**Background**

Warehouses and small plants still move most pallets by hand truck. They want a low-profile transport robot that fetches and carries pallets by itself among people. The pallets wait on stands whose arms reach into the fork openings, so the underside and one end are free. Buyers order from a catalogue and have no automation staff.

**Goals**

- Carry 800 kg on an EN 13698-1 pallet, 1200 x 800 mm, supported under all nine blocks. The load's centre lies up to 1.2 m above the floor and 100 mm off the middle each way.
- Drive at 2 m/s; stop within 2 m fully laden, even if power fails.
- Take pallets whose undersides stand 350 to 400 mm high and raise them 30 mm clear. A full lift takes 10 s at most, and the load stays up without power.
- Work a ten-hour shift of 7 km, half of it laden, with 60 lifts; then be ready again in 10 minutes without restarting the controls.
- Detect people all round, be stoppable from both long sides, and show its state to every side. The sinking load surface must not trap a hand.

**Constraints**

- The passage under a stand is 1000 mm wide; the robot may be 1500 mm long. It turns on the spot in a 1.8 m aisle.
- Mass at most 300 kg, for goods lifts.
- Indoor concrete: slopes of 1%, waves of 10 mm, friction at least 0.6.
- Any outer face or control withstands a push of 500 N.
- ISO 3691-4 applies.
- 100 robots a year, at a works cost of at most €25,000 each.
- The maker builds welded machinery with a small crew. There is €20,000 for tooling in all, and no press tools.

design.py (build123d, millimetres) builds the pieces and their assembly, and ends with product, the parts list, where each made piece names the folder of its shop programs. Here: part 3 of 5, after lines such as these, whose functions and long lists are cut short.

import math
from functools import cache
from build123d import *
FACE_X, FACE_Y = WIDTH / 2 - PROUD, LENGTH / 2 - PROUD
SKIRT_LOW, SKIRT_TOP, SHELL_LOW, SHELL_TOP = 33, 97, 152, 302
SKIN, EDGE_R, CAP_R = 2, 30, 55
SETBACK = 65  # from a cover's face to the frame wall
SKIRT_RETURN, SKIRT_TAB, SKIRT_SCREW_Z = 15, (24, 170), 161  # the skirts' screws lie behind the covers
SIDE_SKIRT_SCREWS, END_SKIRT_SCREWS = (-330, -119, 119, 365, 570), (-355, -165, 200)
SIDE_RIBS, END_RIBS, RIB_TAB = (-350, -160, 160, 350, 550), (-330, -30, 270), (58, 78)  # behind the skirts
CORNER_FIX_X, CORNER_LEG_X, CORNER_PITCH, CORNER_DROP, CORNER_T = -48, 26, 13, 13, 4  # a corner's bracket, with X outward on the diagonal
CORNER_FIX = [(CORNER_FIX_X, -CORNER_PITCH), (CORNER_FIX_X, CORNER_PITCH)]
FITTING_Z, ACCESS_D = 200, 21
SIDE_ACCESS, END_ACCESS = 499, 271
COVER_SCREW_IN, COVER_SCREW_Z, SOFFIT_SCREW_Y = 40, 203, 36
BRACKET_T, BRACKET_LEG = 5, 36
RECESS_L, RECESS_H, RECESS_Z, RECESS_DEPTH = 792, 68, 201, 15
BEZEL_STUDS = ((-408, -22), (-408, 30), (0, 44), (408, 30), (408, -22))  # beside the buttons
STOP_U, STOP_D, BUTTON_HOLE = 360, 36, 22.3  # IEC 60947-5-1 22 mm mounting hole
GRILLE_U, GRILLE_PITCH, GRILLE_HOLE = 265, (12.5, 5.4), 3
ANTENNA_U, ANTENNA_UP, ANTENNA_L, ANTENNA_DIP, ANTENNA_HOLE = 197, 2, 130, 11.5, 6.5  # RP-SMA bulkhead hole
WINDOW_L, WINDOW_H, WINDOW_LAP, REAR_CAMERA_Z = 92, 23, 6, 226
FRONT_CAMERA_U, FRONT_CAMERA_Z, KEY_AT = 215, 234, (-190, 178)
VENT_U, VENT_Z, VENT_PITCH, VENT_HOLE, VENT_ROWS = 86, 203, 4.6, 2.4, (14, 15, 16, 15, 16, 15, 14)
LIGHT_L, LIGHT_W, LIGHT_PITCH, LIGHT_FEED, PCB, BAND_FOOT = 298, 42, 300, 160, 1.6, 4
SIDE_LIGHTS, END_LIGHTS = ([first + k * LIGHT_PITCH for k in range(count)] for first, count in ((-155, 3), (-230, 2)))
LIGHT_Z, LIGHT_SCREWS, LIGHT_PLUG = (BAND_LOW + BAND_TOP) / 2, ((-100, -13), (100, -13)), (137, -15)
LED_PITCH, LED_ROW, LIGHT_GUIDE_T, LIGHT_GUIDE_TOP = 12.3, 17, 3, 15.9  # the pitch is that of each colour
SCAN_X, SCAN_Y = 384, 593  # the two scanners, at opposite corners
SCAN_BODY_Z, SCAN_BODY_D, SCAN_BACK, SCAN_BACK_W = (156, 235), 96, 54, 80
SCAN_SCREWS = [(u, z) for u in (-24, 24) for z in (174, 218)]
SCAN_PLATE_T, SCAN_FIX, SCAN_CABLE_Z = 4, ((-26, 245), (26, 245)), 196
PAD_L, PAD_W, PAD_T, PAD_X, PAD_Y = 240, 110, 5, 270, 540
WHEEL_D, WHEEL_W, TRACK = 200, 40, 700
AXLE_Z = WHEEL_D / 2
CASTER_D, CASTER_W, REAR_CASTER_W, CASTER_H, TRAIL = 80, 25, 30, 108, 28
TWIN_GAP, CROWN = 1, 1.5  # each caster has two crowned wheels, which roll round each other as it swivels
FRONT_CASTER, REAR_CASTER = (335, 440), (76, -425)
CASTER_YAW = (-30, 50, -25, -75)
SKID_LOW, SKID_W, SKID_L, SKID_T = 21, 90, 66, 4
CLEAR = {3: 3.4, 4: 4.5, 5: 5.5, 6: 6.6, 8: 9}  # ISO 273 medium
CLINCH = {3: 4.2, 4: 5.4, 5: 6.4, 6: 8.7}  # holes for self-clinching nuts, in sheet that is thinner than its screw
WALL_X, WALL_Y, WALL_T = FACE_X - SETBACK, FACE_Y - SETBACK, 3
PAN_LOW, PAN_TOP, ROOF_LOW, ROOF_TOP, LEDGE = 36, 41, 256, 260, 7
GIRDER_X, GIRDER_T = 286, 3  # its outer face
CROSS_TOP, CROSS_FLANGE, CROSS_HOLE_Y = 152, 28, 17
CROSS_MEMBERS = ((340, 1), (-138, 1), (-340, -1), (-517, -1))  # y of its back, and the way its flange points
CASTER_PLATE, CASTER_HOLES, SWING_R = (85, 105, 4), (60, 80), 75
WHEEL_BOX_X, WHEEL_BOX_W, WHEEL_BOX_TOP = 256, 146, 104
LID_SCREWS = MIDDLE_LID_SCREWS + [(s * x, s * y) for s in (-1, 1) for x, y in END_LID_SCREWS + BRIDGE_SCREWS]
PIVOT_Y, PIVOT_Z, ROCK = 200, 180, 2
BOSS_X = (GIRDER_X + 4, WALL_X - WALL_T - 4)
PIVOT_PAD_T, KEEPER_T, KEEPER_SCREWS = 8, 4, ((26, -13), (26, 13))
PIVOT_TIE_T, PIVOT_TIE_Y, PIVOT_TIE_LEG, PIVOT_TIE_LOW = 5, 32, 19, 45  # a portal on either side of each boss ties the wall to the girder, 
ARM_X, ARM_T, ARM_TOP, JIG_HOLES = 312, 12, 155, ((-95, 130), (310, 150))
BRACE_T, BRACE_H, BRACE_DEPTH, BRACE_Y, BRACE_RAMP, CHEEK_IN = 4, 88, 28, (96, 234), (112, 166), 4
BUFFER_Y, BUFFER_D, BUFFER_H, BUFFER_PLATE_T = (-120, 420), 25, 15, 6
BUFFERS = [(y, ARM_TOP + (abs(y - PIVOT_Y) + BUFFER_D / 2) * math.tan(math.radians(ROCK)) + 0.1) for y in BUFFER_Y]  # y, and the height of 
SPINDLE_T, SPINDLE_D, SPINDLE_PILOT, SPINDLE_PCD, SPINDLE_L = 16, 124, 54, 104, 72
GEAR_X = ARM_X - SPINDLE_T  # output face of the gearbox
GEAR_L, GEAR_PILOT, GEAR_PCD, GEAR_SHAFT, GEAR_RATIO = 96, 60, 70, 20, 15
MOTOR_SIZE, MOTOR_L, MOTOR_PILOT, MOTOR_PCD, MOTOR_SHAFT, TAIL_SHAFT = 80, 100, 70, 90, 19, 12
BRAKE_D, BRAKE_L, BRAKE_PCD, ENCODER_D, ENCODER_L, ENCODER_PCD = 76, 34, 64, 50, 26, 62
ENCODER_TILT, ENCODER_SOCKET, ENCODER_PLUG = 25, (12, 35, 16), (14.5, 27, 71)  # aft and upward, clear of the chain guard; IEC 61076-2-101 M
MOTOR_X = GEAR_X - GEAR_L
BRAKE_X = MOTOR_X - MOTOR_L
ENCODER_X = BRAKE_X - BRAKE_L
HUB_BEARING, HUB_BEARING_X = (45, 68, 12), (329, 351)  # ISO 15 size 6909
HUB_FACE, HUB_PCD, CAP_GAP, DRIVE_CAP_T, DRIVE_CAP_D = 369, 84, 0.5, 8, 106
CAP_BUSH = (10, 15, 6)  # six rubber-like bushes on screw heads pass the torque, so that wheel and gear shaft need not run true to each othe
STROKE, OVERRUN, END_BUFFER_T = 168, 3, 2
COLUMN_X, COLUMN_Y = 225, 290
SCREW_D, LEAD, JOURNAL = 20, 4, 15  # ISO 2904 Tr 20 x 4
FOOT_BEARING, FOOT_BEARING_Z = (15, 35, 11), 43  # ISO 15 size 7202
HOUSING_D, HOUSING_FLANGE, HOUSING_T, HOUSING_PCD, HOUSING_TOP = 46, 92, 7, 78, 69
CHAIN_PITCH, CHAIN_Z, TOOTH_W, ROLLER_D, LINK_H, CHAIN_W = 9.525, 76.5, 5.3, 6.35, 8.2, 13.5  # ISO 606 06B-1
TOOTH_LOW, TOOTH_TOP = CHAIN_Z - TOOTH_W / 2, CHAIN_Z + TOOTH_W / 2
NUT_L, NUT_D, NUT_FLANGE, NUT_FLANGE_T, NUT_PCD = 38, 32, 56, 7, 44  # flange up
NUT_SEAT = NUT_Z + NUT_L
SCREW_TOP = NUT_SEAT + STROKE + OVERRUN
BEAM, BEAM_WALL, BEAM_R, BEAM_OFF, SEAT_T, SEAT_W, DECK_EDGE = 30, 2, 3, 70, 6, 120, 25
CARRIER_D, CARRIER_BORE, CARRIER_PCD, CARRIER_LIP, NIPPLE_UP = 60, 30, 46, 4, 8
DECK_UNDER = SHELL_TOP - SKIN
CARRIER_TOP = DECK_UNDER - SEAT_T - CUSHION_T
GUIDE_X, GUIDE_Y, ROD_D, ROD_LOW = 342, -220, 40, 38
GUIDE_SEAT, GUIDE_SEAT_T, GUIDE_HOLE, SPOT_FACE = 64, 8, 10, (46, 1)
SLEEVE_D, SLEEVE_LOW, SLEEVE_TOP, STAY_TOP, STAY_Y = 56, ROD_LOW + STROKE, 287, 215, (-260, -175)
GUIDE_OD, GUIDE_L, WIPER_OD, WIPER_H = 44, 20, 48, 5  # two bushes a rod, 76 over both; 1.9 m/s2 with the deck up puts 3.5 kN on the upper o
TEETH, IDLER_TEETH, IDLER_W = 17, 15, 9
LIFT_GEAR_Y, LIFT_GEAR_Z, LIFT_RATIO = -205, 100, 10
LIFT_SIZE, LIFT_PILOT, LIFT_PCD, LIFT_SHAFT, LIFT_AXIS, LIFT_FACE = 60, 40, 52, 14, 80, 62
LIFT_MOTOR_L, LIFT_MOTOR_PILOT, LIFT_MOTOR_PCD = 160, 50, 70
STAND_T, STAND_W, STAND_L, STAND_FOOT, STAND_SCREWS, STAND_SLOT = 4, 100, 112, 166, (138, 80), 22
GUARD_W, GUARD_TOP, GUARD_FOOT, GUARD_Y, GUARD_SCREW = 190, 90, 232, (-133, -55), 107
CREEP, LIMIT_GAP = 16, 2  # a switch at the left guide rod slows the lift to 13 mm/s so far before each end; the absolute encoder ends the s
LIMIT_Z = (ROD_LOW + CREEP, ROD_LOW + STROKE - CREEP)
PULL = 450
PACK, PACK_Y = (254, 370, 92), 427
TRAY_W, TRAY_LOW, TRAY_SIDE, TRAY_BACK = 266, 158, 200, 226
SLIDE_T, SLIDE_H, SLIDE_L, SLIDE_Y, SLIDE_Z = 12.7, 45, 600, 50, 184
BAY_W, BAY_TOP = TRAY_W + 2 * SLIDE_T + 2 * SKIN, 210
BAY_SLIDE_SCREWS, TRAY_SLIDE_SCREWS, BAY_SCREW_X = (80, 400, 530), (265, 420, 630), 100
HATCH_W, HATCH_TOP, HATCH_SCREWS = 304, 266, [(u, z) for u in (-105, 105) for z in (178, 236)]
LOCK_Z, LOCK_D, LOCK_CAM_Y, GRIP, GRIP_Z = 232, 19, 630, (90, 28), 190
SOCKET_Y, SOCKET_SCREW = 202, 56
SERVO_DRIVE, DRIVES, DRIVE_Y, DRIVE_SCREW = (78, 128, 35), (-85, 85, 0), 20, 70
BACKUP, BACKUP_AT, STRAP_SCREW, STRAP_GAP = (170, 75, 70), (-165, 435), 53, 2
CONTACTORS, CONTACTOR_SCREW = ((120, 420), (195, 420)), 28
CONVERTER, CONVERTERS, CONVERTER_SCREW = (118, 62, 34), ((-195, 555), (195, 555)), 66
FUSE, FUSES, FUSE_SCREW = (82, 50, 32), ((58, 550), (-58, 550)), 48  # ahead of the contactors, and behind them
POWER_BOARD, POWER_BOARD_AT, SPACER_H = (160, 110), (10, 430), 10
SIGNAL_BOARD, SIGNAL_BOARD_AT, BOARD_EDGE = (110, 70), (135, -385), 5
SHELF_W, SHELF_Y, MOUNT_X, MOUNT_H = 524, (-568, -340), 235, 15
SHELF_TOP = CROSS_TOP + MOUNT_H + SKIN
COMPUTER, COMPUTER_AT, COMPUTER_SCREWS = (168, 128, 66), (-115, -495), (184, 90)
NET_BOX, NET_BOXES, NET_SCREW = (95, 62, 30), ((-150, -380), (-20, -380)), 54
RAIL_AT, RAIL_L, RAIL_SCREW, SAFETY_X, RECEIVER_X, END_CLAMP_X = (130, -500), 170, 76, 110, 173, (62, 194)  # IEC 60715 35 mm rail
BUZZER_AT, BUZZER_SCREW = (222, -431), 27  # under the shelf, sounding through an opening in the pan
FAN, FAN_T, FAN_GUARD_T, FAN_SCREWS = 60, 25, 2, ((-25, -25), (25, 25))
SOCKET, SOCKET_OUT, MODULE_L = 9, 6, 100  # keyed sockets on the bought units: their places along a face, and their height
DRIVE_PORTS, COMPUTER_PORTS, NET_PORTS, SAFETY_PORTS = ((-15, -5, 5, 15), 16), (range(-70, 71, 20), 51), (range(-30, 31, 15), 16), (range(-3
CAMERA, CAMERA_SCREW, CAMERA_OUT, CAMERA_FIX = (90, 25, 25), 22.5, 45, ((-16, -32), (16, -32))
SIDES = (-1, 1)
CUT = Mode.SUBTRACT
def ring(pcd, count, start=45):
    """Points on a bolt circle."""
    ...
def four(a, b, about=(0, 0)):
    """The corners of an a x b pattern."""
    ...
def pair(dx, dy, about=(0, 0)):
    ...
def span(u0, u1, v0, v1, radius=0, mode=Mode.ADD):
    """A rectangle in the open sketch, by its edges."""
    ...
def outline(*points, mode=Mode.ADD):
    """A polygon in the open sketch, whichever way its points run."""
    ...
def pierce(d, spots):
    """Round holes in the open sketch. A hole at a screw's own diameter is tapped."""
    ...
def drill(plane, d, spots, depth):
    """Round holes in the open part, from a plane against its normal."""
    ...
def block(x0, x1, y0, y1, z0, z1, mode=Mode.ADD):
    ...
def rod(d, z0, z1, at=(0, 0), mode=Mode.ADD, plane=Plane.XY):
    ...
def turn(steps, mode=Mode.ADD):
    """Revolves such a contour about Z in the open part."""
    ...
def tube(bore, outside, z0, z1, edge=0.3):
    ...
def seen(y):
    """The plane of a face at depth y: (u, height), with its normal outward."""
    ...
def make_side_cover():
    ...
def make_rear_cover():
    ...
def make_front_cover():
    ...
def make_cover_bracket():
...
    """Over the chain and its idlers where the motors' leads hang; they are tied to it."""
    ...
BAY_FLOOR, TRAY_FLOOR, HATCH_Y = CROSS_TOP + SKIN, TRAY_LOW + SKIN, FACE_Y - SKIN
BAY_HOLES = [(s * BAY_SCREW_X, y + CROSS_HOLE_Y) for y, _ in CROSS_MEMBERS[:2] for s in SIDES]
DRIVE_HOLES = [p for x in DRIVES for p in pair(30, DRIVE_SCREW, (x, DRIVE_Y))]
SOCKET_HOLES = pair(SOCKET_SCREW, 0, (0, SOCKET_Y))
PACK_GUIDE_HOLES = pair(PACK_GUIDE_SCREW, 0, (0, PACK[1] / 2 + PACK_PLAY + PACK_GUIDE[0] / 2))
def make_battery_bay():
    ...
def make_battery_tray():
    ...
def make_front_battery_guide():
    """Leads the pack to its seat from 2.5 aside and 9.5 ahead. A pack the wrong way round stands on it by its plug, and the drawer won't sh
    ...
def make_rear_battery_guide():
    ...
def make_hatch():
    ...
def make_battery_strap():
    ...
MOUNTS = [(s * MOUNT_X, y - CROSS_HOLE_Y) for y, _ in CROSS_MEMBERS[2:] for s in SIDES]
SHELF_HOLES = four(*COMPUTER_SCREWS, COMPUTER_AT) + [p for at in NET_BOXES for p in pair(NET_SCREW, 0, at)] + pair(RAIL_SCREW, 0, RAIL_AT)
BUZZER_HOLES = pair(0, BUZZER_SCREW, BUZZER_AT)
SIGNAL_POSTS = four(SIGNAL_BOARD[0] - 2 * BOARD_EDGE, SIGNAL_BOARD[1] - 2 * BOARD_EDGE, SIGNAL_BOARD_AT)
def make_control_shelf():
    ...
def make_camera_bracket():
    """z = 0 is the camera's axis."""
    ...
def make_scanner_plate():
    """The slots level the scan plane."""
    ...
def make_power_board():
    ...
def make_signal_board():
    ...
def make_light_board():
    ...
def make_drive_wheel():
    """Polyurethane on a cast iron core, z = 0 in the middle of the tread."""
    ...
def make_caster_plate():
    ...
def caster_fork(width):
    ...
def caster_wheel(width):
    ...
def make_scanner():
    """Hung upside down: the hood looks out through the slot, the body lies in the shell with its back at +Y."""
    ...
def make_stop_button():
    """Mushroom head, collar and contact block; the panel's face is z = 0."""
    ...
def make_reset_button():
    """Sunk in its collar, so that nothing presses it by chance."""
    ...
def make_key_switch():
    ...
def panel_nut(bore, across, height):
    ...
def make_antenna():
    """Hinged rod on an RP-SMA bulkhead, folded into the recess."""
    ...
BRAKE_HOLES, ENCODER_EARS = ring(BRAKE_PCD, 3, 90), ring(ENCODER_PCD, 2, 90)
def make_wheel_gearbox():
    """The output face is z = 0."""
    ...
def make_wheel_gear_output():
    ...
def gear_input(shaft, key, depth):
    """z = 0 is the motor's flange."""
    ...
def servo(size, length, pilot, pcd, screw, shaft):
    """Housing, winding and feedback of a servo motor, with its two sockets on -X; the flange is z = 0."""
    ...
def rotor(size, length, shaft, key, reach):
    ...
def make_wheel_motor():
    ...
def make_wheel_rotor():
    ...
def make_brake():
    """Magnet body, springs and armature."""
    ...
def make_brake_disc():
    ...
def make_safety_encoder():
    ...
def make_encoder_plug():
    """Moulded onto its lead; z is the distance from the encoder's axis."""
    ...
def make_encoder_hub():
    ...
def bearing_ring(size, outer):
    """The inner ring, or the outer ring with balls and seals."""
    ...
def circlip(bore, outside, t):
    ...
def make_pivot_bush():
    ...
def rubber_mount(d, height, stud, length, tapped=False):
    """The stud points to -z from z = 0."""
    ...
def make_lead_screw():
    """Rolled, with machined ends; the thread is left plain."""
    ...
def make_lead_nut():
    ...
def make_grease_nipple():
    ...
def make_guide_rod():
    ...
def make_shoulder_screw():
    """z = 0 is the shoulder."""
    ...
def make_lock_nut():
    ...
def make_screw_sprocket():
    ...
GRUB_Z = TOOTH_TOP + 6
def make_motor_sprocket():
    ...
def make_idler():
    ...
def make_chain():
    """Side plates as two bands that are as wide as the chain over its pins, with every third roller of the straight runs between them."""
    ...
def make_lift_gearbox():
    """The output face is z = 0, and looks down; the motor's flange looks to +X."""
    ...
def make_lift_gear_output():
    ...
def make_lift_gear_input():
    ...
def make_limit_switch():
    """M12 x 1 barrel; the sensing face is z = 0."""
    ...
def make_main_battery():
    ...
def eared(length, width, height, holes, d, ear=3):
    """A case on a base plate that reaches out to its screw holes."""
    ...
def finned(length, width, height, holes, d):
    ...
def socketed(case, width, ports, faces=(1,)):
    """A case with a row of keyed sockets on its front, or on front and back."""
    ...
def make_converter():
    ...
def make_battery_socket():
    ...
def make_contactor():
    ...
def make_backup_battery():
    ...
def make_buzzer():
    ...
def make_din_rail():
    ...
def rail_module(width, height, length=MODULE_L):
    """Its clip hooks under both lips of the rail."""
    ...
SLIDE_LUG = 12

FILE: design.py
def make_slide_rail():
    """The fixed member of a ball slide; it lies along +Y and stands out to +X from its back."""
    with BuildPart() as part:
        block(0, SLIDE_T - 1.5, 0, SLIDE_L, -SLIDE_H / 2, SLIDE_H / 2)
        block(4, SLIDE_T, 0, SLIDE_L, -18.1, 18.1, CUT)
        block(4, 6, SLIDE_L - 30 - SLIDE_LUG, SLIDE_L - 30, -4, 4)  # the stop
        drill(Plane.YZ.offset(4), 4, [(y - SLIDE_Y, 0) for y in BAY_SLIDE_SCREWS], 4)
    return part.part


def make_slide_runner():
    with BuildPart() as part:
        block(4.1, SLIDE_T, 0, SLIDE_L, -18, 18)
        block(4, 6.5, SLIDE_L - 30 - SLIDE_LUG - PULL, SLIDE_L - 30, -4.5, 4.5, CUT)
        for s in SIDES:  # the ball races
            block(4, 10, 0, SLIDE_L, s * 8, s * 15, CUT)
        drill(Plane.YZ.offset(SLIDE_T), 4, [(y - SLIDE_Y, 0) for y in TRAY_SLIDE_SCREWS], SLIDE_T)
    return part.part


LOCK_L = FACE_Y - LOCK_CAM_Y - 3


def sector(radius, z0, z1, start, angle, mode=Mode.ADD):
    with BuildSketch(Plane.XZ.rotated((0, 0, start))) as half:
        span(0, radius, z0, z1)
    revolve(half.sketch, Axis.Z, angle, mode=mode)


def make_lock_barrel():
    with BuildPart() as part:
        turn([(12.1, 0.4 - LOCK_L), (LOCK_D, 0.4 - LOCK_L), (LOCK_D, 0), (24, 0), (24, 2.5, 1), (12.1, 2.5)])
        sector(8.2, -20.1, -13.9, 0, 120, CUT)  # a quarter turn for the plug's lug
    return part.part


def make_lock_plug():
    with BuildPart() as part:
        rod(12, -LOCK_L, 2.5)
        sector(8, -20, -14, 0, 30)
        block(-4, 4, -4, 4, -LOCK_L - 2.8, -LOCK_L)
        rod(5, -LOCK_L - 3, 7 - LOCK_L, mode=CUT)
        block(-1, 1, -4, 4, -4, 2.5, CUT)
    return part.part


def make_lock_cam():
    with BuildPart() as part:
        with BuildSketch():
            with Locations((0, 12.5)):
                SlotOverall(41, 16, rotation=90)
            Rectangle(8.05, 8.05, mode=CUT)
        extrude(amount=-3)
    return part.part


def make_drawer_grip():
    """A flush pull; z = 0 bears on the hatch, and two barbs catch behind the tray."""
    with BuildPart() as part:
        half, high = GRIP[0] / 2, GRIP[1] / 2
        with BuildSketch():
            RectangleRounded(GRIP[0] + 8, GRIP[1] + 8, 6)
        extrude(amount=1.5)
        with BuildSketch():
            RectangleRounded(*GRIP, 3)
        extrude(amount=-22)
        for s in SIDES:
            with BuildSketch(Plane.YZ):
                outline((s * high, -2 * SKIN), (s * (high + 0.9), -2 * SKIN), (s * high, -12))
            extrude(amount=half - 15, both=True)
        block(2 - half, half - 2, 2 - high, high - 2, -20, -3, CUT)
        block(2 - half, half - 2, 2 - high, high - 8, -3, 1.5, CUT)
    return part.part


def make_camera():
    """Looks to -Y."""
    with BuildPart() as part:
        with BuildSketch(seen(0)):
            RectangleRounded(CAMERA[0], CAMERA[2], 10)
        extrude(amount=CAMERA[1] / 2, both=True)
        drill(seen(-CAMERA[1] / 2), 9, [(u, 0) for u in (-32, -15, 15, 32)], 1)
        drill(Plane.XY.offset(6 - CAMERA[2] / 2), 3, pair(CAMERA_SCREW, 0), 6)
    return part.part


def make_fan():
    with BuildPart() as part:
        with BuildSketch():
            RectangleRounded(FAN, FAN, 4)
            pierce(FAN - 4, [(0, 0)])
            pierce(CLEAR[4], four(50, 50))
            Circle(13)
            with PolarLocations(20, 7):
                Rectangle(20, 2.5, rotation=20)
        extrude(amount=FAN_T)
    return part.part


def make_fan_guard():
    with BuildPart() as part:
        with BuildSketch():
            RectangleRounded(FAN, FAN, 4)
            for radius in (28, 21, 14):
                Circle(radius, mode=CUT)
                Circle(radius - 5.5)
            with PolarLocations(0, 2, 45, 180):
                Rectangle(FAN, 2)
            pierce(CLEAR[4], four(50, 50))
        extrude(amount=FAN_GUARD_T)
    return part.part


def make_speaker():
    with BuildPart() as part:
        with BuildSketch():
            RectangleRounded(72, 48, 10)
        extrude(amount=-5)
        rod(28, -5, -18)
        with BuildSketch():
            RectangleRounded(60, 38, 5)
        extrude(amount=-2.5, mode=CUT)
    return part.part


def grommet(hole, t=WALL_T):
    return turned([(hole - 6, 2), (hole + 6, 2, 0.8), (hole + 6, 0), (hole, 0), (hole, -t), (hole + 2, -t), (hole - 1, -t - 3), (hole - 6, -t - 3)])


def clinch(d):
    """A self-clinching nut; z = 0 bears on the back of the sheet."""
    body, high = {3: (6.3, 1.5), 4: (7.9, 2), 5: (8.7, 2), 6: (11, 4)}[d]
    return turned([(d, -0.9), (CLINCH[d], -0.9), (CLINCH[d], 0), (body, 0), (body, high), (d, high)])


def make_panel_lock_nut():
    with BuildPart() as part:
        add(panel_nut(4, 7, 3.2))
        turn([(4, 3.2), (6.6, 3.2), (6.6, 5, 0.5), (4, 5)])
    return part.part


def make_tapping_screw():
    return turned([(0, -13), (0.6, -13), (2.9, -10.7), (2.9, 0), (5.5, 0), (5.5, 2.4, 1), (0, 2.4)])


def make_spacer():
    """Hexagon spacer, M3 male and female."""
    with BuildPart() as part:
        with BuildSketch():
            RegularPolygon(2.75, 6, major_radius=False)
        extrude(amount=SPACER_H)
        rod(3, 0, -6)
        rod(3, SPACER_H - 7, SPACER_H, mode=CUT)
    return part.part


@cache
def screw(standard, d, length):
    """ISO 4762 cap, ISO 7380 button, ISO 10642 countersunk or ISO 4017 hexagon screw."""
    tip = [(0, -length), (d, -length, min(0.12 * d, 0.6))]
    with BuildPart() as part:
        if standard == "ISO4762":
            head, high = {3: 5.5, 4: 7, 5: 8.5, 6: 10, 8: 13}[d], d
            turn(tip + [(d, 0), (head, 0), (head, high, 0.1 * d), (0, high)])
        elif standard == "ISO7380":
            head, high = {3: 5.7, 4: 7.6, 5: 9.5, 6: 10.5, 8: 14}[d], 0.55 * d
            turn(tip + [(d, 0), (head, 0), (head, 0.15 * high), (0.8 * head, 0.6 * high), (0.45 * head, high), (0, high)])
        elif standard == "ISO10642":
            high = 0
            turn(tip + [(d, -0.62 * d), (2.24 * d, 0), (0, 0)])
        else:
            turn(tip + [(d, 0), (0, 0)])
            add(panel_nut(1, 13, 5.3))
            rod(2, 0, 5.3)
        if standard != "ISO4017":
            with BuildSketch(Plane.XY.offset(high)):
                RegularPolygon(0.32 * d, 6, major_radius=False)
            extrude(amount=-0.42 * d, mode=CUT)
    return part.part


# ================================================================ Placing
FACES, LONG, ENDS = (0, 1, 2, 3), (3, 1), (0, 2)  # rear, right, front, left
OUT = [(0, -1, 0), (1, 0, 0), (0, 1, 0), (-1, 0, 0)]
FLIP, STAND_OUT = Rot(180, 0, 0), Rot(90, 0, 0)


def face(k, back=0):
    """The frame of a face of the robot, so far behind the covers' outside."""
    return Rot(0, 0, 90 * k) * Pos(0, back - (FACE_X if k % 2 else FACE_Y), 0)


def on_face(k, back, spots):
    """Places on such a face with z outward."""
    return [face(k, back) * Pos(u, 0, z) * STAND_OUT for u, z in spots]


def in_wall(k, spots):
    """Places on the inside of a frame wall with z inward."""
    return [p * FLIP for p in on_face(k, SETBACK + WALL_T, spots)]


def sideways(s, x, y=0, z=AXLE_Z, way=1):
    """A place on side s with z outward (or inward), and x forward."""
    return Location(Plane((s * x, y, z), (0, 1, 0), (s * way, 0, 0)))


def axles(x, way=1):
    return [sideways(s, x, way=way) for s in SIDES]


def spread(places, spots, z=0, turned_over=False):
    """A pattern of spots at height z in each of the places."""
    return [p * Pos(x, y, z) * (FLIP if turned_over else Pos()) for p in places for x, y in spots]


def level(spots, z):
    return spread([Pos()], spots, z)


def copies(shape, places):
    return [p * shape for p in places]


if __name__ == "__main__":
    cap, button, sunk = (lambda d, length, kind=kind: screw(kind, d, length) for kind in ("ISO4762", "ISO7380", "ISO10642"))
    pivots = lambda x, way=1: [sideways(s, x, PIVOT_Y, PIVOT_Z, way) for s in SIDES]
    keepers = pivots(WALL_X + PIVOT_PAD_T)
    buffers = [Pos(s * (ARM_X + ARM_T / 2), y, z + BUFFER_H) * Rot(0, 0, 90 - 90 * s) for s in SIDES for y, z in BUFFERS]
    swivels = [(s * x, y) for x, y in (FRONT_CASTER, REAR_CASTER) for s in SIDES]
    casters = level(swivels, CASTER_H)
    forks = [p * Rot(0, 0, yaw) for p, yaw in zip(casters, CASTER_YAW)]
    treads = [width for width in (CASTER_W, REAR_CASTER_W) for _ in SIDES]
    rollers = [p * Pos(s * (width + TWIN_GAP) / 2, -TRAIL, CASTER_D / 2 - CASTER_H) * Rot(0, 90, 0) for p, width in zip(forks, treads) for s in SIDES]
    encoders = [sideways(s, ENCODER_X) * Rot(0, 0, -s * ENCODER_TILT) for s in SIDES]
    encoder_plugs = [p * Pos(0, 0, -ENCODER_SOCKET[2]) * Rot(0, -90, 0) for p in encoders]
    columns = level(COLUMNS, 0)
    carriers = [p * Rot(0, 0, 180 * (x < 0)) for p, (x, _) in zip(columns, COLUMNS)]
    shaft_ends = level(COLUMNS, SCREW_TOP) + [Pos(0, LIFT_GEAR_Y, TOOTH_LOW) * FLIP] + axles(HUB_FACE + CAP_KEYED)
    pack_guides = [Pos(0, PACK_Y, TRAY_FLOOR) * Rot(0, 0, a) for a in (0, 180)]
    feet = [p * Pos(0, 0, FOOT_BEARING_Z + k * FOOT_BEARING[2]) for p in columns for k in (0, 1)]

    hubs = [sideways(s, x) for s in SIDES for x in HUB_BEARING_X]
    lift_gear = Pos(0, LIFT_GEAR_Y, LIFT_GEAR_Z)
    lift_motor = sideways(1, LIFT_FACE, LIFT_GEAR_Y, LIFT_GEAR_Z + LIFT_AXIS, -1) * Rot(0, 0, 180)
    limits = [sideways(-1, GUIDE_X - ROD_D / 2 - LIMIT_GAP, GUIDE_Y, z, -1) for z in LIMIT_Z]
    slides = [Pos(s * (BAY_W / 2 - SKIN), SLIDE_Y, SLIDE_Z) * Rot(0, 90 + 90 * s, 0) for s in SIDES]
    lock, grip, key = on_face(2, 0, [(0, LOCK_Z), (0, GRIP_Z), KEY_AT])
    corner_brackets = [p * at for at in (Pos(0, 0, PAN_LOW) * FLIP, Pos(0, 0, ROOF_TOP)) for p in CORNER_PLACES]
    corner_bosses = [p * Pos(CORNER_LEG_X, s * CORNER_PITCH, -CORNER_DROP) * Rot(0, -90, 0) for p in corner_brackets for s in SIDES]
    panels = [on_face(k, RECESS_DEPTH, [(0, RECESS_Z)])[0] for k in LONG]
    scanners = [Rot(0, 0, a) * Pos(SCAN_X, -SCAN_Y) * Rot(0, 0, 45) for a in (0, 180)]
    lenses = [(0, 0, REAR_CAMERA_Z), (2, -FRONT_CAMERA_U, FRONT_CAMERA_Z), (2, FRONT_CAMERA_U, FRONT_CAMERA_Z)]
    cameras = [face(k, SETBACK) * Pos(u, 0, z) for k, u, z in lenses]
    fans = on_face(0, SETBACK, pair(VENT_U, 0, (0, VENT_Z)))
    access = [SIDE_ACCESS if k % 2 else END_ACCESS for k in FACES]
    lights = [p for k in FACES for p in on_face(k, SETBACK - SKIN, [(u, LIGHT_Z) for u in (SIDE_LIGHTS if k % 2 else END_LIGHTS)])]
    skirt_holes = [[(u, SKIRT_SCREW_Z) for u in (SIDE_SKIRT_SCREWS if k % 2 else END_SKIRT_SCREWS)] for k in FACES]
    feeds = [SIDE_FEED if k % 2 else END_FEED for k in FACES]
    diagonal_walls = [p * STAND_OUT * Pos(0, 0, -SCAN_BACK - SCAN_PLATE_T) for p in scanners]
    beam_z = DECK_UNDER - BEAM / 2
    cross_places = [Pos(0, y) * Rot(0, 0, 90 - 90 * way) for y, way in CROSS_MEMBERS]
    signal_z = SHELF_TOP - SKIN + SPACER_H
    net_box = socketed(eared(*NET_BOX, pair(NET_SCREW, 0), 4), NET_BOX[1], NET_PORTS)
    fuse_holder = eared(*FUSE, pair(FUSE_SCREW, 0), 5)

    assembly = Compound(children=[
        Pos(0, 0, PAN_TOP) * make_floor_pan(),  # Floor pan-1
        Pos(0, 0, ROOF_LOW) * make_top_frame(),  # Top frame-1
        face(3, SETBACK) * make_left_wall(),  # Left wall-1
        face(1, SETBACK) * make_right_wall(),  # Right wall-1
        face(0, SETBACK) * make_rear_wall(),  # Rear wall-1
        face(2, SETBACK) * make_front_wall(),  # Front wall-1
        *copies(make_girder(), level(pair(GIRDER_X - GIRDER_T / 2, 0), 0)),  # Girder
        *copies(make_cross_member(), cross_places[:2]),  # Cross member
        *copies(make_caster_wall(), cross_places[2:]),  # Caster wall
        Pos(0, 0, CASTER_H) * make_rear_seat(),  # Rear seat-1
        *copies(make_wheel_box(), [Pos(s * WHEEL_BOX_X, FRONT_CASTER[1]) * Rot(0, 0, 90 - 90 * s) for s in SIDES]),  # Wheel box
        Pos(-GIRDER_X - STAY_W / 2, 0) * make_mirrored_guide_stay(),  # Left guide stay-1
        Pos(GIRDER_X + STAY_W / 2, 0) * make_guide_stay(),  # Right guide stay-1
        *copies(make_guide_sleeve(), level(GUIDES, 0)),  # Guide sleeve
        *copies(make_pivot_pad(), pivots(WALL_X) + pivots(GIRDER_X - GIRDER_T, -1)),  # Pivot pad
        *copies(make_pivot_tie(), level(four(2 * GIRDER_X + STAY_W, 2 * PIVOT_TIE_Y, (0, PIVOT_Y)), 0)),  # Pivot tie
        *copies(make_buffer_plate(), buffers),  # Buffer plate
        *copies(make_skirt_rib(), [face(k) * Pos(u, 0) for k in FACES for u in (SIDE_RIBS if k % 2 else END_RIBS)]),  # Skirt rib
        *copies(clinch(5), [p for k in FACES for p in in_wall(k, skirt_holes[k])]),  # Skirt nut
        *copies(clinch(6), [p for k in FACES for p in in_wall(k, pair(access[k], 0, (0, FITTING_Z)))]),  # Cover nut
        *copies(clinch(5), spread([p * STAND_OUT for p in cameras], CAMERA_FIX, -WALL_T, True)),  # Camera nut
        *copies(clinch(4), spread(fans, FAN_SCREWS, -WALL_T, True)),  # Fan nut
        *copies(clinch(6), spread(diagonal_walls, SCAN_FIX, -WALL_T, True)),  # Scanner nut
        *copies(clinch(5), spread([Pos()], BAY_HOLES, CROSS_TOP - WALL_T, True)),  # Bay nut
        *copies(clinch(6), spread([Pos()], MOUNTS, CROSS_TOP - WALL_T, True)),  # Mount nut
        *copies(rubber_mount(BUFFER_D, BUFFER_H, 6, 10), [p * FLIP for p in buffers]),  # Buffer
        Pos(0, 0, PAN_LOW) * make_belly_plate(),  # Belly plate-1
        *copies(button(4, 6), spread([Pos()], BELLY_HOLES, PAN_LOW - SKIN, True)),  # Belly screw

        *copies(make_bogie_arm(), level(pair(ARM_X + ARM_T / 2, 0), 0)),  # Bogie arm
        *copies(make_bogie_brace(), pivots(ARM_X + ARM_T)),  # Bogie brace
        *copies(make_brace_cheek(), spread(pivots(ARM_X + ARM_T), pair(0, BRACE_H / 2 - CHEEK_IN))),  # Brace cheek
        *copies(make_pivot_boss(), pivots(BOSS_X[0])),  # Pivot boss
        *copies(make_caster_seat(), casters[:2]),  # Caster seat
        *copies(make_gearbox_skid(), level(pair(ARM_X - SKID_L / 2, 0), SKID_LOW)),  # Gearbox skid
        *copies(make_pivot_bush(), pivots(BOSS_X[0]) + pivots(BOSS_X[1], -1)),  # Pivot bush
        *copies(make_pivot_pin(), pivots(PIN_START)),  # Pivot pin
        *copies(make_pin_keeper(), keepers),  # Pin keeper
        *copies(cap(6, 10), spread(keepers, KEEPER_SCREWS, KEEPER_T)),  # Keeper screw
        *copies(make_spindle(), axles(GEAR_X)),  # Spindle
        *copies(cap(8, 25), spread(axles(GEAR_X), ring(SPINDLE_PCD, 4, 0), 0, True)),  # Spindle screw
        *copies(make_wheel_gearbox(), axles(GEAR_X)),  # Wheel gearbox
        *copies(make_wheel_gear_output(), axles(GEAR_X)),  # Wheel gear output
        *copies(gear_input(MOTOR_SHAFT, 6, 35), axles(MOTOR_X)),  # Wheel gear input
        *copies(cap(6, 20), spread(axles(GEAR_X), ring(GEAR_PCD, 4), SPINDLE_T - HEAD_SINK)),  # Gearbox screw
        *copies(make_wheel_motor(), axles(MOTOR_X)),  # Wheel motor
        *copies(make_wheel_rotor(), axles(MOTOR_X)),  # Wheel rotor
        *copies(cap(6, 20), spread(axles(MOTOR_X), ring(MOTOR_PCD, 4), -8, True)),  # Motor screw
        *copies(make_brake(), axles(BRAKE_X)),  # Brake
        *copies(make_brake_disc(), axles(BRAKE_X)),  # Brake disc
        *copies(cap(4, 40), spread(axles(BRAKE_X), BRAKE_HOLES, -BRAKE_L, True)),  # Brake screw
        *copies(make_safety_encoder(), encoders),  # Safety encoder
        *copies(make_encoder_plug(), encoder_plugs),  # Encoder plug
        *copies(make_encoder_hub(), axles(ENCODER_X)),  # Encoder hub
        *copies(cap(3, 8), spread(encoders, ENCODER_EARS, -2, True)),  # Encoder screw
        *copies(bearing_ring(HUB_BEARING, False), hubs),  # Hub bearing inner
        *copies(bearing_ring(HUB_BEARING, True), hubs),  # Hub bearing outer
        *copies(make_hub_spacer(), axles(HUB_BEARING_X[0] + HUB_BEARING[2])),  # Hub spacer
        *copies(circlip(SPINDLE_GROOVE[0], 51.5, 1.75), axles(GEAR_X + HUB_END)),  # Hub circlip
        *copies(make_drive_wheel(), axles(TRACK / 2)),  # Drive wheel
        *copies(make_drive_cap(), axles(HUB_FACE)),  # Drive cap
        *copies(cap(6, 12), spread(axles(HUB_FACE), ring(HUB_PCD, 6, 0))),  # Drive cap screw
        *copies(turned(tube(CAP_BUSH[0], CAP_BUSH[1] + 0.08, 0, CAP_BUSH[2], 0.5)), spread(axles(HUB_FACE), ring(HUB_PCD, 6, 0), CAP_GAP)),  # Drive cap bush
        *copies(make_caster_plate(), casters[:2]),  # Caster plate
        *copies(caster_fork(CASTER_W), forks[:2]),  # Caster fork
        *copies(caster_wheel(CASTER_W), rollers[:4]),  # Caster wheel
        *copies(make_caster_plate(), casters[2:]),  # Rear caster plate
        *copies(caster_fork(REAR_CASTER_W), forks[2:]),  # Rear caster fork
        *copies(caster_wheel(REAR_CASTER_W), rollers[4:]),  # Rear caster wheel
        *copies(screw("ISO4017", 8, 12), spread(casters, four(*CASTER_HOLES), -CASTER_PLATE[2], True)),  # Caster bolt

        *copies(make_bearing_housing(), columns),  # Bearing housing
        *copies(cap(5, 12), spread(columns, ring(HOUSING_PCD, 4), PAN_TOP + HOUSING_T)),  # Housing screw
        *copies(bearing_ring(FOOT_BEARING, False), feet),  # Foot bearing inner
        *copies(bearing_ring(FOOT_BEARING, True), feet),  # Foot bearing outer
        *copies(circlip(30, HOUSING_GROOVE[0], 1.5), level(COLUMNS, FOOT_TOP)),  # Foot circlip
        *copies(make_lock_nut(), level(COLUMNS, FOOT_BEARING_Z)),  # Bearing nut
        *copies(make_lead_screw(), columns),  # Lead screw
        *copies(make_lead_nut(), columns),  # Lead nut
        *copies(make_screw_sprocket(), columns),  # Screw sprocket
        *copies(make_stop_washer(), shaft_ends),  # Stop washer
        *copies(turned(tube(SCREW_D + 0.4, WASHER_D, -END_BUFFER_T, 0, 0)), level(COLUMNS, SCREW_TOP) + level(COLUMNS, TOOTH_TOP + END_BUFFER_T)),  # End buffer
        *copies(sunk(5, 16), spread(shaft_ends, [(0, 0)], STOP_T)),  # Stop washer screw
        *copies(make_carrier(), carriers),  # Carrier
        *copies(make_carrier_cap(), columns),  # Carrier cap
        *copies(cap(6, 20), spread(columns, NUT_HOLES, NUT_SEAT - NUT_FLANGE_T, True)),  # Lead nut screw
        *copies(make_grease_nipple(), [p * Pos(CARRIER_D / 2 - 0.5, 0, NUT_SEAT + NIPPLE_UP) * Rot(0, 90, 0) for p in carriers]),  # Grease nipple
        *copies(make_cushion(), level(COLUMNS, CARRIER_TOP)),  # Cushion
        *copies(turned(tube(ROD_D + 0.1, GUIDE_OD + 0.08, 0, GUIDE_L, 0.6)), level(GUIDES, SLEEVE_LOW) + level(GUIDES, GUIDE_TOP - GUIDE_L)),  # Guide bush
        *copies(turned(tube(ROD_D - 1, WIPER_OD + 0.2, 0, WIPER_H, 0.8)), level(GUIDES, GUIDE_TOP)),  # Wiper
        *copies(make_guide_rod(), level(GUIDES, 0)),  # Guide rod
        *copies(make_idler_post(), level(IDLERS, PAN_TOP)),  # Idler post
        *copies(turned(tube(8, 15, -IDLER_W / 2, IDLER_W / 2)), level(IDLERS, CHAIN_Z)),  # Idler bearing
        *copies(make_idler(), level(IDLERS, 0)),  # Idler sprocket
        *copies(button(8, 20), level(IDLERS, CHAIN_Z + IDLER_W / 2)),  # Idler screw
        Pos() * make_chain(),  # Chain-1
        Pos(0, sum(GUARD_Y) / 2, PAN_TOP) * make_chain_guard(),  # Chain guard-1
        *copies(button(4, 6), level(GUARD_HOLES, PAN_TOP + SKIN)),  # Guard screw
        Pos(0, LIFT_GEAR_Y, PAN_TOP) * make_motor_stand(),  # Motor stand-1
        *copies(turned(tube(5.3, 10, 0, 1, 0)), level(four(*STAND_SCREWS, (0, LIFT_GEAR_Y)), PAN_TOP + STAND_T)),  # Stand washer
        *copies(cap(5, 10), level(four(*STAND_SCREWS, (0, LIFT_GEAR_Y)), PAN_TOP + STAND_T + 1)),  # Stand screw
        lift_gear * make_lift_gearbox(),  # Lift gearbox-1
        lift_gear * make_lift_gear_output(),  # Lift gear output-1
        lift_motor * make_lift_gear_input(),  # Lift gear input-1
        *copies(cap(5, 12), spread([lift_gear], ring(LIFT_PCD, 4), -STAND_T, True)),  # Lift gearbox screw
        lift_motor * servo(LIFT_SIZE, LIFT_MOTOR_L, LIFT_MOTOR_PILOT, LIFT_MOTOR_PCD, 5, LIFT_SHAFT),  # Lift motor-1
        lift_motor * rotor(LIFT_SIZE, LIFT_MOTOR_L, LIFT_SHAFT, 5, 30),  # Lift rotor-1
        *copies(cap(5, 16), spread([lift_motor], ring(LIFT_MOTOR_PCD, 4), -8, True)),  # Lift motor screw
        Pos(0, LIFT_GEAR_Y) * make_motor_sprocket(),  # Motor sprocket-1
        Pos(0, LIFT_GEAR_Y - LIFT_SHAFT / 2 - 8, GRUB_Z) * STAND_OUT * turned([(0, -8), (5, -8, 0.6), (5, 0), (2.5, 0), (2.5, -2.5), (0, -2.5)]),  # Sprocket set screw-1
        *copies(make_limit_switch(), limits),  # Limit switch
        *copies(panel_nut(12, 17, 4), [sideways(-1, x, GUIDE_Y, z) for x in (GIRDER_X, GIRDER_X - GIRDER_T - 4) for z in LIMIT_Z]),  # Limit switch nut

        Pos(0, 0, SHELL_TOP) * make_deck_plate(),  # Deck plate-1
        *copies(make_deck_beam(), [Pos(s * COLUMN_X + t * BEAM_OFF, 0, beam_z) * Rot(0, 0, 90) for s in SIDES for t in SIDES]),  # Deck beam
        *copies(make_deck_rib(), [Pos(0, k * PAD_Y, beam_z) for k in (-1, 0, 1)]),  # Deck rib
        *copies(make_deck_tie(), [Pos(s * COLUMN_X, k * PAD_Y, beam_z) for s in SIDES for k in (-1, 0, 1)]),  # Deck tie
        *copies(make_deck_outrigger(), [Pos(s * (COLUMN_X + BEAM_OFF + (BEAM + OUTRIGGER_L) / 2), k * PAD_Y, beam_z) for s in SIDES for k in (-1, 0, 1)]),  # Deck outrigger
        *copies(make_deck_seat(), level(COLUMNS, DECK_UNDER - SEAT_T)),  # Deck seat
        *copies(make_guide_seat(), level(GUIDES, DECK_UNDER - GUIDE_SEAT_T)),  # Guide seat
        *copies(turned(tube(8.4, 16, 0, 1.6, 0)), spread(columns, CARRIER_HOLES, DECK_UNDER) + level(GUIDES, DECK_UNDER)),  # Deck washer
        *copies(make_shoulder_screw(), spread(columns, CARRIER_HOLES, CARRIER_TOP)),  # Deck screw
        *copies(button(8, 25), level(GUIDES, DECK_UNDER + 1.6)),  # Guide screw
        Pos(0, 0, SHELL_TOP - DECK_EDGE) * make_safety_edge(),  # Safety edge-1
        *copies(make_grip_pad(), [Pos(i * PAD_X, j * PAD_Y, SHELL_TOP) for i in (-1, 0, 1) for j in (-1, 0, 1)]),  # Grip pad

        Pos() * make_battery_bay(),  # Battery bay-1
        *copies(button(5, 8), level(BAY_HOLES, BAY_FLOOR)),  # Bay screw
        *copies(clinch(4), spread([Pos()], DRIVE_HOLES + SOCKET_HOLES, CROSS_TOP, True)),  # Drive nut
        *copies(make_slide_rail(), slides),  # Slide rail
        *copies(make_slide_runner(), slides),  # Slide runner
        *copies(button(4, 6), [sideways(s, BAY_W / 2, y, SLIDE_Z) for s in SIDES for y in BAY_SLIDE_SCREWS]),  # Rail screw
        Pos() * make_battery_tray(),  # Battery tray-1
        *copies(button(4, 8), [sideways(s, TRAY_W / 2 - SKIN, y, SLIDE_Z, -1) for s in SIDES for y in TRAY_SLIDE_SCREWS]),  # Runner screw
        pack_guides[0] * make_front_battery_guide(),  # Front battery guide-1
        pack_guides[1] * make_rear_battery_guide(),  # Rear battery guide-1
        *copies(make_tapping_screw(), spread(pack_guides, PACK_GUIDE_HOLES, -SKIN, True)),  # Battery guide screw
        face(2) * make_hatch(),  # Hatch-1
        *copies(button(4, 6), on_face(2, 0, HATCH_SCREWS)),  # Hatch screw
        *copies(clinch(4), [p * FLIP for p in on_face(2, 2 * SKIN, HATCH_SCREWS)]),  # Hatch nut
        grip * make_drawer_grip(),  # Drawer grip-1
        lock * make_lock_barrel(),  # Lock barrel-1
        lock * make_lock_plug(),  # Lock plug-1
        lock * Pos(0, 0, -2 * SKIN) * FLIP * panel_nut(LOCK_D, 24, 4),  # Barrel nut-1
        lock * Pos(0, 0, -LOCK_L) * make_lock_cam(),  # Lock cam-1
        lock * Pos(0, 0, -LOCK_L - 3) * FLIP * button(5, 8),  # Cam screw-1
        Pos(0, PACK_Y, TRAY_FLOOR) * make_main_battery(),  # Main battery-1
        Pos(0, SOCKET_Y, BAY_FLOOR) * make_battery_socket(),  # Battery socket-1
        *copies(socketed(finned(*SERVO_DRIVE, pair(30, DRIVE_SCREW), 4), SERVO_DRIVE[1], DRIVE_PORTS, SIDES), level([(x, DRIVE_Y) for x in DRIVES], BAY_FLOOR)),  # Servo drive
        *copies(button(4, 8), level(DRIVE_HOLES + SOCKET_HOLES, BAY_FLOOR + 3)),  # Drive screw

        Pos(*BACKUP_AT, PAN_TOP) * make_backup_battery(),  # Backup battery-1
        Pos(*BACKUP_AT, PAN_TOP) * make_battery_strap(),  # Battery strap-1
        Pos(*BACKUP_AT, PAN_TOP + BACKUP[2] + STRAP_GAP - 1.5) * Box(BACKUP[0] - 20, 36, 3),  # Strap pad-1
        *copies(button(5, 8), level(STRAP_HOLES, PAN_TOP + SKIN)),  # Strap screw
        *copies(make_contactor(), level(CONTACTORS, PAN_TOP)),  # Contactor
        Pos(*CONVERTERS[0], PAN_TOP) * make_converter(),  # Converter 24 V-1
        Pos(*CONVERTERS[1], PAN_TOP) * make_converter(),  # Converter 12 V-1
        Pos(*FUSES[0], PAN_TOP) * fuse_holder,  # Main fuse-1
        Pos(*FUSES[1], PAN_TOP) * fuse_holder,  # Branch fuses-1
        *copies(button(5, 8), level(POWER_HOLES, PAN_TOP + 3)),  # Power part screw
        *copies(make_spacer(), level(POWER_POSTS, PAN_TOP)),  # Board spacer
        Pos(*POWER_BOARD_AT, PAN_TOP + SPACER_H) * make_power_board(),  # Power board-1
        *copies(button(3, 6), level(POWER_POSTS, PAN_TOP + SPACER_H + PCB) + level(SIGNAL_POSTS, signal_z + PCB)),  # Board screw

        *copies(rubber_mount(20, MOUNT_H, 6, 10, True), level(MOUNTS, CROSS_TOP)),  # Shelf mount
        Pos(0, 0, SHELF_TOP) * make_control_shelf(),  # Control shelf-1
        *copies(button(6, 8), level(MOUNTS, SHELF_TOP)),  # Shelf screw
        *copies(clinch(4), spread([Pos()], SHELF_HOLES, SHELF_TOP - SKIN, True) + level(BUZZER_HOLES, SHELF_TOP)),  # Clinch nut
        *copies(turned(tube(3, 4.2, 0, SPACER_H, 0)), level(SIGNAL_POSTS, SHELF_TOP - SKIN)),  # Clinch standoff
        Pos(*SIGNAL_BOARD_AT, signal_z) * make_signal_board(),  # Signal board-1
        Pos(*COMPUTER_AT, SHELF_TOP) * socketed(finned(*COMPUTER, four(*COMPUTER_SCREWS), 4), COMPUTER[1], COMPUTER_PORTS),  # Computer-1
        Pos(*NET_BOXES[0], SHELF_TOP) * net_box,  # Ethernet switch-1
        Pos(*NET_BOXES[1], SHELF_TOP) * net_box,  # Radio router-1
        Pos(*BUZZER_AT, SHELF_TOP - SKIN) * FLIP * make_buzzer(),  # Buzzer-1
        *copies(button(4, 8), spread([Pos()], BUZZER_HOLES, SHELF_TOP - SKIN - 3, True)),  # Buzzer screw
        Pos(*RAIL_AT, SHELF_TOP) * make_din_rail(),  # Mounting rail-1
        Pos(SAFETY_X, RAIL_AT[1], SHELF_TOP) * socketed(rail_module(90, 78), MODULE_L, SAFETY_PORTS, SIDES),  # Safety controller-1
        Pos(RECEIVER_X, RAIL_AT[1], SHELF_TOP) * socketed(rail_module(36, 66), MODULE_L, ((0,), SAFETY_PORTS[1]), SIDES),  # Remote stop receiver-1
        *copies(rail_module(6, 38, 50), level([(x, RAIL_AT[1]) for x in END_CLAMP_X], SHELF_TOP)),  # End clamp

        *copies(button(4, 8), level(SHELF_HOLES[:-2], SHELF_TOP + 3) + level(SHELF_HOLES[-2:], SHELF_TOP + 1)),  # Control part screw

        *copies(make_fan(), fans),  # Fan
        *copies(make_fan_guard(), spread(fans, [(0, 0)], FAN_T)),  # Fan guard
        *copies(cap(4, 35), spread(fans, FAN_SCREWS, FAN_T + FAN_GUARD_T)),  # Fan screw
        *copies(make_camera_bracket(), cameras),  # Camera bracket
        *copies(make_camera(), [p * Pos(0, -CAMERA_OUT) for p in cameras]),  # Stereo camera
        *copies(cap(3, 8), spread(cameras, pair(CAMERA_SCREW, 0, (0, -CAMERA_OUT)), -CAMERA[2] / 2 - WALL_T, True)),  # Camera screw
        *copies(button(5, 8), spread([p * STAND_OUT for p in cameras], CAMERA_FIX, WALL_T)),  # Camera bracket screw
        *copies(make_scanner(), scanners),  # Laser scanner
        *copies(make_scanner_plate(), [p * Pos(0, SCAN_BACK) for p in scanners]),  # Scanner plate
        *copies(button(5, 10), spread([p * STAND_OUT for p in scanners], SCAN_SCREWS, -SCAN_BACK - SCAN_PLATE_T, True)),  # Scanner screw
        *copies(button(6, 12), spread([p * STAND_OUT for p in scanners], SCAN_FIX, -SCAN_BACK)),  # Scanner plate screw
        *copies(grommet(CABLE_D), [sideways(s, WALL_X, CABLE_Y, CABLE_Z) for s in SIDES] + spread(diagonal_walls, [(0, SCAN_CABLE_Z)])),  # Grommet
        *copies(grommet(LEAD_D), on_face(0, SETBACK, pair(FAN_LEAD_U, 0, (0, CABLE_Z))) + [p * STAND_OUT for p in cameras] + on_face(2, SETBACK, [KEY_AT])),  # Small grommet
        *copies(grommet(LEAD_D), [on_face(k, SETBACK, [feeds[k]])[0] for k in FACES]),  # Light grommet
        Pos(*DECK_LEAD, ROOF_TOP) * grommet(CABLE_D, ROOF_TOP - ROOF_LOW),  # Deck grommet-1

        *copies(make_side_skirt(), [face(k) for k in LONG]),  # Side skirt
        *copies(make_end_skirt(), [face(k) for k in ENDS]),  # End skirt
        *copies(button(5, 8), [p for k in FACES for p in on_face(k, SETBACK - SKIN, skirt_holes[k])]),  # Skirt screw
        *copies(make_light_board(), lights),  # Light board
        *copies(make_light_guide(), spread(lights, [(0, 0)], PCB)),  # Light guide
        *copies(button(3, 8), spread(lights, LIGHT_SCREWS, PCB + LIGHT_GUIDE_T)),  # Light board screw
        *copies(clinch(3), spread(lights, LIGHT_SCREWS, -SKIN, True)),  # Light board nut
        *copies(make_side_diffuser(), [face(k, SETBACK) for k in LONG]),  # Side diffuser
        *copies(make_end_diffuser(), [face(k, SETBACK) for k in ENDS]),  # End diffuser
        *copies(make_side_cover(), [face(k) for k in LONG]),  # Side cover
        face(0) * make_rear_cover(),  # Rear cover-1
        face(2) * make_front_cover(),  # Front cover-1
        *copies(make_cover_bracket(), [face(k) * Pos(access[k], 0) for k in FACES]),  # Cover bracket
        *copies(make_mirrored_cover_bracket(), [face(k) * Pos(-access[k], 0) for k in FACES]),  # Mirrored cover bracket
        *copies(button(5, 8), [p for k in FACES for p in on_face(k, 0, pair(access[k] - COVER_SCREW_IN, 0, (0, COVER_SCREW_Z)))]),  # Cover screw
        *copies(button(5, 8), [p for k in FACES for p in spread([face(k)], pair(access[k], 0, (0, SOFFIT_SCREW_Y)), SHELL_LOW, True)]),  # Soffit screw
        *copies(button(6, 12), [p for k in FACES for p in on_face(k, SETBACK - BRACKET_T, pair(access[k], 0, (0, FITTING_Z)))]),  # Cover bracket screw
        *copies(make_camera_window(), [on_face(k, SKIN, [(u, z)])[0] for k, u, z in lenses]),  # Camera window
        *copies(make_bezel(), panels),  # Bezel
        *copies(make_button_panel(), panels),  # Button panel
        *copies(turned([(0, 0), (5.5, 0), (5.5, 1), (4, 1), (4, 21, 0.4), (0, 21)]), spread(panels, BEZEL_STUDS, RECESS_DEPTH - SKIN, True)),  # Weld stud
        *copies(make_panel_lock_nut(), spread(panels, BEZEL_STUDS, -SKIN, True)),  # Panel nut
        *copies(make_stop_button(), spread(panels, pair(STOP_U, 0))),  # Stop button
        *copies(make_reset_button(), panels),  # Reset button
        key * make_key_switch(),  # Key switch-1
        *copies(panel_nut(22, 27, 5), spread(panels, [(-STOP_U, 0), (0, 0), (STOP_U, 0)], -SKIN, True) + spread([key], [(0, 0)], -SKIN, True)),  # Button nut
        *copies(make_antenna(), spread(panels, [(ANTENNA_U, ANTENNA_UP)])),  # Antenna
        *copies(panel_nut(6.35, 8, 2), spread(panels, [(ANTENNA_U, ANTENNA_UP)], -SKIN, True)),  # Antenna nut
        *copies(make_speaker(), spread(panels, pair(GRILLE_U, 0), -SKIN)),  # Speaker
        *copies(make_skirt_corner(), CORNER_PLACES),  # Skirt corner
        *copies(make_corner_cap(), CORNER_PLACES),  # Corner cap
        *copies(turned(tube(5, 6, -8, 0, 0)), corner_bosses),  # Corner insert
        *copies(make_corner_bracket(), corner_brackets),  # Corner bracket
        *copies(button(5, 12), [p * Pos(0, 0, CORNER_T) for p in corner_bosses]),  # Corner screw
        *copies(sunk(4, 8), spread(corner_brackets, CORNER_FIX, CORNER_T)),  # Corner bracket screw
        Pos(0, 0, ROOF_TOP) * make_top_cover(),  # Top cover-1
        *copies(make_bridge(), [Pos(0, 0, ROOF_TOP) * Rot(0, 0, a) for a in (180, 0)]),  # Bridge
        *copies(make_end_lid(), [Pos(0, 0, ROOF_TOP) * Rot(0, 0, a) for a in (180, 0)]),  # End lid
        *copies(button(4, 6), level(LID_SCREWS, ROOF_TOP + SKIN)),  # Top cover screw
    ])

    # ============================================================ Product
    S235, S355, DC01, AL_SHEET, C45 = "mild steel S235", "structural steel S355", "steel DC01", "aluminium 5052-H32", "steel C45"
    CHARCOAL, BLACK, ZINC = "#3d3c42 paint", "#1d1d20 paint", "zinc steel"

    def made(material, finish, *names):
        return {n: {"folder": n.lower().replace(" ", "_"), "material": material, "finish": finish} for n in names}

    def bought(what, finish, grams, *threads, **more):
        return {"bought": what, "finish": finish, "grams": grams, **({"threads": [t for some in threads for t in some]} if threads else {}), **more}

    def thread(d, spots, z0, z1, male=False, pitch=None):
        pitch = pitch or {3: 0.5, 4: 0.7, 5: 0.8, 6: 1, 8: 1.25}[d]
        return [{"male": male, "d": d, "pitch": pitch, "from": [x, y, z0], "to": [x, y, z1]} for x, y in spots]

    def cross_thread(d, ends, **kind):
        return [{**thread(d, [(0, 0)], 0, 0, **kind)[0], "from": list(a), "to": list(b)} for a, b in ends]

    AXIS = [(0, 0)]
    WHEEL_GEAR = "planetary gearbox size 80, 15:1, two stages, 95 N m peak, IP65"
    WHEEL_SERVO = "brushless servo motor 48 V 750 W, 2.39 N m, 3000 rpm, with encoder and rear shaft"
    BRAKE = "spring-applied brake 24 V 12 W, 4 N m"
    ENCODER = "hollow-shaft safety encoder 24 V 1 W, sin/cos, SIL 2"
    CASTER = "twin-wheel swivel castor 80, two crowned polyurethane wheels 25 wide, 400 kg, sealed races"
    HEAVY_CASTER = "twin-wheel swivel castor 80, two crowned polyurethane wheels 30 wide, 500 kg, sealed races"
    LEAD_SCREW = "trapezoidal lead screw Tr 20 x 4, self-locking, ends machined, with bronze flange nut"
    IDLER = "idler sprocket 06B-1, 15 teeth, with sealed ball bearing"
    LIFT_GEAR = "right-angle planetary gearbox size 60, 10:1"
    LIFT_SERVO = "brushless servo motor 48 V 600 W, 1.91 N m, 3000 rpm, with spring-applied brake 2 N m and multi-turn encoder"
    SLIDE = "ball-bearing drawer slide 600, travel 450, 45 kg"
    LOCK = "quarter-turn cam lock M19 with detent"
    HUB_BALLS, FOOT_BALLS = "ball bearing 6909-2RS 45 x 68 x 12", "angular-contact ball bearing 7202-2RS 15 x 35 x 11"
    SCREWS = {  # every screw has a locking patch on its thread
        "ISO4762 M3x8": ["Encoder screw", "Camera screw"], "ISO4762 M4x35": ["Fan screw"], "ISO4762 M4x40": ["Brake screw"],
        "ISO4762 M5x10": ["Stand screw"], "ISO4762 M5x12": ["Lift gearbox screw", "Housing screw"], "ISO4762 M5x16": ["Lift motor screw"],
        "ISO4762 M6x10": ["Keeper screw"], "ISO4762 M6x12": ["Drive cap screw"],
        "ISO4762 M6x20": ["Gearbox screw", "Motor screw", "Lead nut screw"], "ISO4762 M8x25": ["Spindle screw"],
        "ISO7380 M3x8": ["Light board screw"], "ISO7380 M3x6": ["Board screw"], "ISO7380 M4x6": ["Rail screw", "Hatch screw", "Top cover screw", "Belly screw", "Guard screw"],
        "ISO7380 M4x8": ["Runner screw", "Control part screw", "Drive screw", "Buzzer screw"],
        "ISO7380 M5x8": ["Cam screw", "Strap screw", "Power part screw", "Camera bracket screw", "Bay screw", "Skirt screw"],
        "ISO7380 M5x10": ["Scanner screw"], "ISO7380 M5x12": ["Corner screw"],
        "ISO7380 M6x8": ["Shelf screw"], "ISO7380 M6x12": ["Scanner plate screw", "Cover bracket screw"], "ISO7380 M8x20": ["Idler screw"], "ISO7380 M8x25": ["Guide screw"],
        "ISO10642 M4x8": ["Corner bracket screw"], "ISO10642 M5x16": ["Stop washer screw"], "TAPPING 2.9x13": ["Battery guide screw"],
        "ISO4017 M8x12": ["Caster bolt"], "ISO4026 M5x8": ["Sprocket set screw"], "ISO7089 M5": ["Stand washer"], "ISO7089 M8": ["Deck washer"], "ISO10511 M4": ["Panel nut"],
        "CLINCH M3": ["Light board nut"], "CLINCH M4": ["Clinch nut", "Fan nut", "Drive nut", "Hatch nut"], "CLINCH M5": ["Skirt nut", "Camera nut", "Bay nut"],
        "CLINCH M6": ["Cover nut", "Scanner nut", "Mount nut"], "STANDOFF M3x10": ["Clinch standoff"], "INSERT M5x8": ["Corner insert"],
    }
    pieces = {
        **made(S235, BLACK, "Floor pan", "Top frame", "Left wall", "Right wall", "Rear wall", "Front wall", "Girder", "Cross member", "Caster wall", "Pivot pad", "Buffer plate", "Skirt rib", "Idler post",
               "Rear seat", "Pivot tie", "Wheel box", "Left guide stay", "Right guide stay", "Guide sleeve",
               "Bogie arm", "Bogie brace", "Brace cheek", "Pivot boss", "Caster seat", "Gearbox skid", "Cover bracket", "Mirrored cover bracket", "Camera bracket", "Scanner plate"),
        **made(S355, BLACK, "Corner bracket"),
        **made(S235, ZINC, "Pin keeper", "Motor stand"),
        **made(S355, CHARCOAL, "Deck beam", "Deck rib", "Deck tie", "Deck outrigger", "Deck seat", "Guide seat"),
        **made(DC01, CHARCOAL, "Deck plate"),
        **made(DC01, ZINC, "Battery bay", "Battery tray", "Battery strap"),
        **made(C45, "blackened steel", "Spindle", "Drive cap", "Hub spacer", "Bearing housing", "Stop washer"),
        **made("alloy steel 42CrMo4", "blackened steel", "Pivot pin"),
        **made("aluminium 6061-T6", "dark grey anodised aluminium", "Carrier", "Carrier cap"),
        **made(AL_SHEET, CHARCOAL, "Side cover", "Rear cover", "Front cover", "Hatch", "Button panel", "Top cover", "Bridge", "End lid", "Belly plate", "Side skirt", "End skirt"),
        **made(AL_SHEET, "aluminium", "Control shelf", "Chain guard"),
        **made("PA12", "light grey plastic", "Front battery guide", "Rear battery guide"),
        **made("ABS", "#434249 plastic", "Corner cap", "Skirt corner"),
        **made("ABS", "#4a4950 plastic", "Bezel"),
        **made("PC", "#3355f5 plastic", "Side diffuser"),
        **made("PC", "#d21f26 plastic", "End diffuser"),
        **made("acrylic", "#202024 plastic", "Camera window"),
        **made("rubber NBR", "black rubber", "Grip pad", "Cushion"),
        **made("acrylic", "clear", "Light guide"),
        **made("FR4", "green plastic", "Power board", "Signal board"),
        **made("FR4", "white plastic", "Light board"),
        **{name: {"bought": size} for size, names in SCREWS.items() for name in names},
        **dict.fromkeys(("Cover screw", "Soffit screw"), {"bought": "ISO7380 M5x8", "finish": "stainless steel"}),
        "Buffer": bought("rubber buffer 25 x 15 with M6 stud", "black rubber", 18, thread(6, AXIS, 0, -10, True), material="rubber NR"),
        "Pivot bush": bought("flanged bronze bush 25 x 32 x 32", "bronze", 85, material="sintered bronze"),
        "Wheel gearbox": bought(WHEEL_GEAR, "black paint", 1700, thread(6, ring(GEAR_PCD, 4), 0, -14), thread(6, ring(MOTOR_PCD, 4), -GEAR_L, 15 - GEAR_L)),
        "Wheel gear output": bought(WHEEL_GEAR, "steel", 650, thread(5, AXIS, 41, 25)),
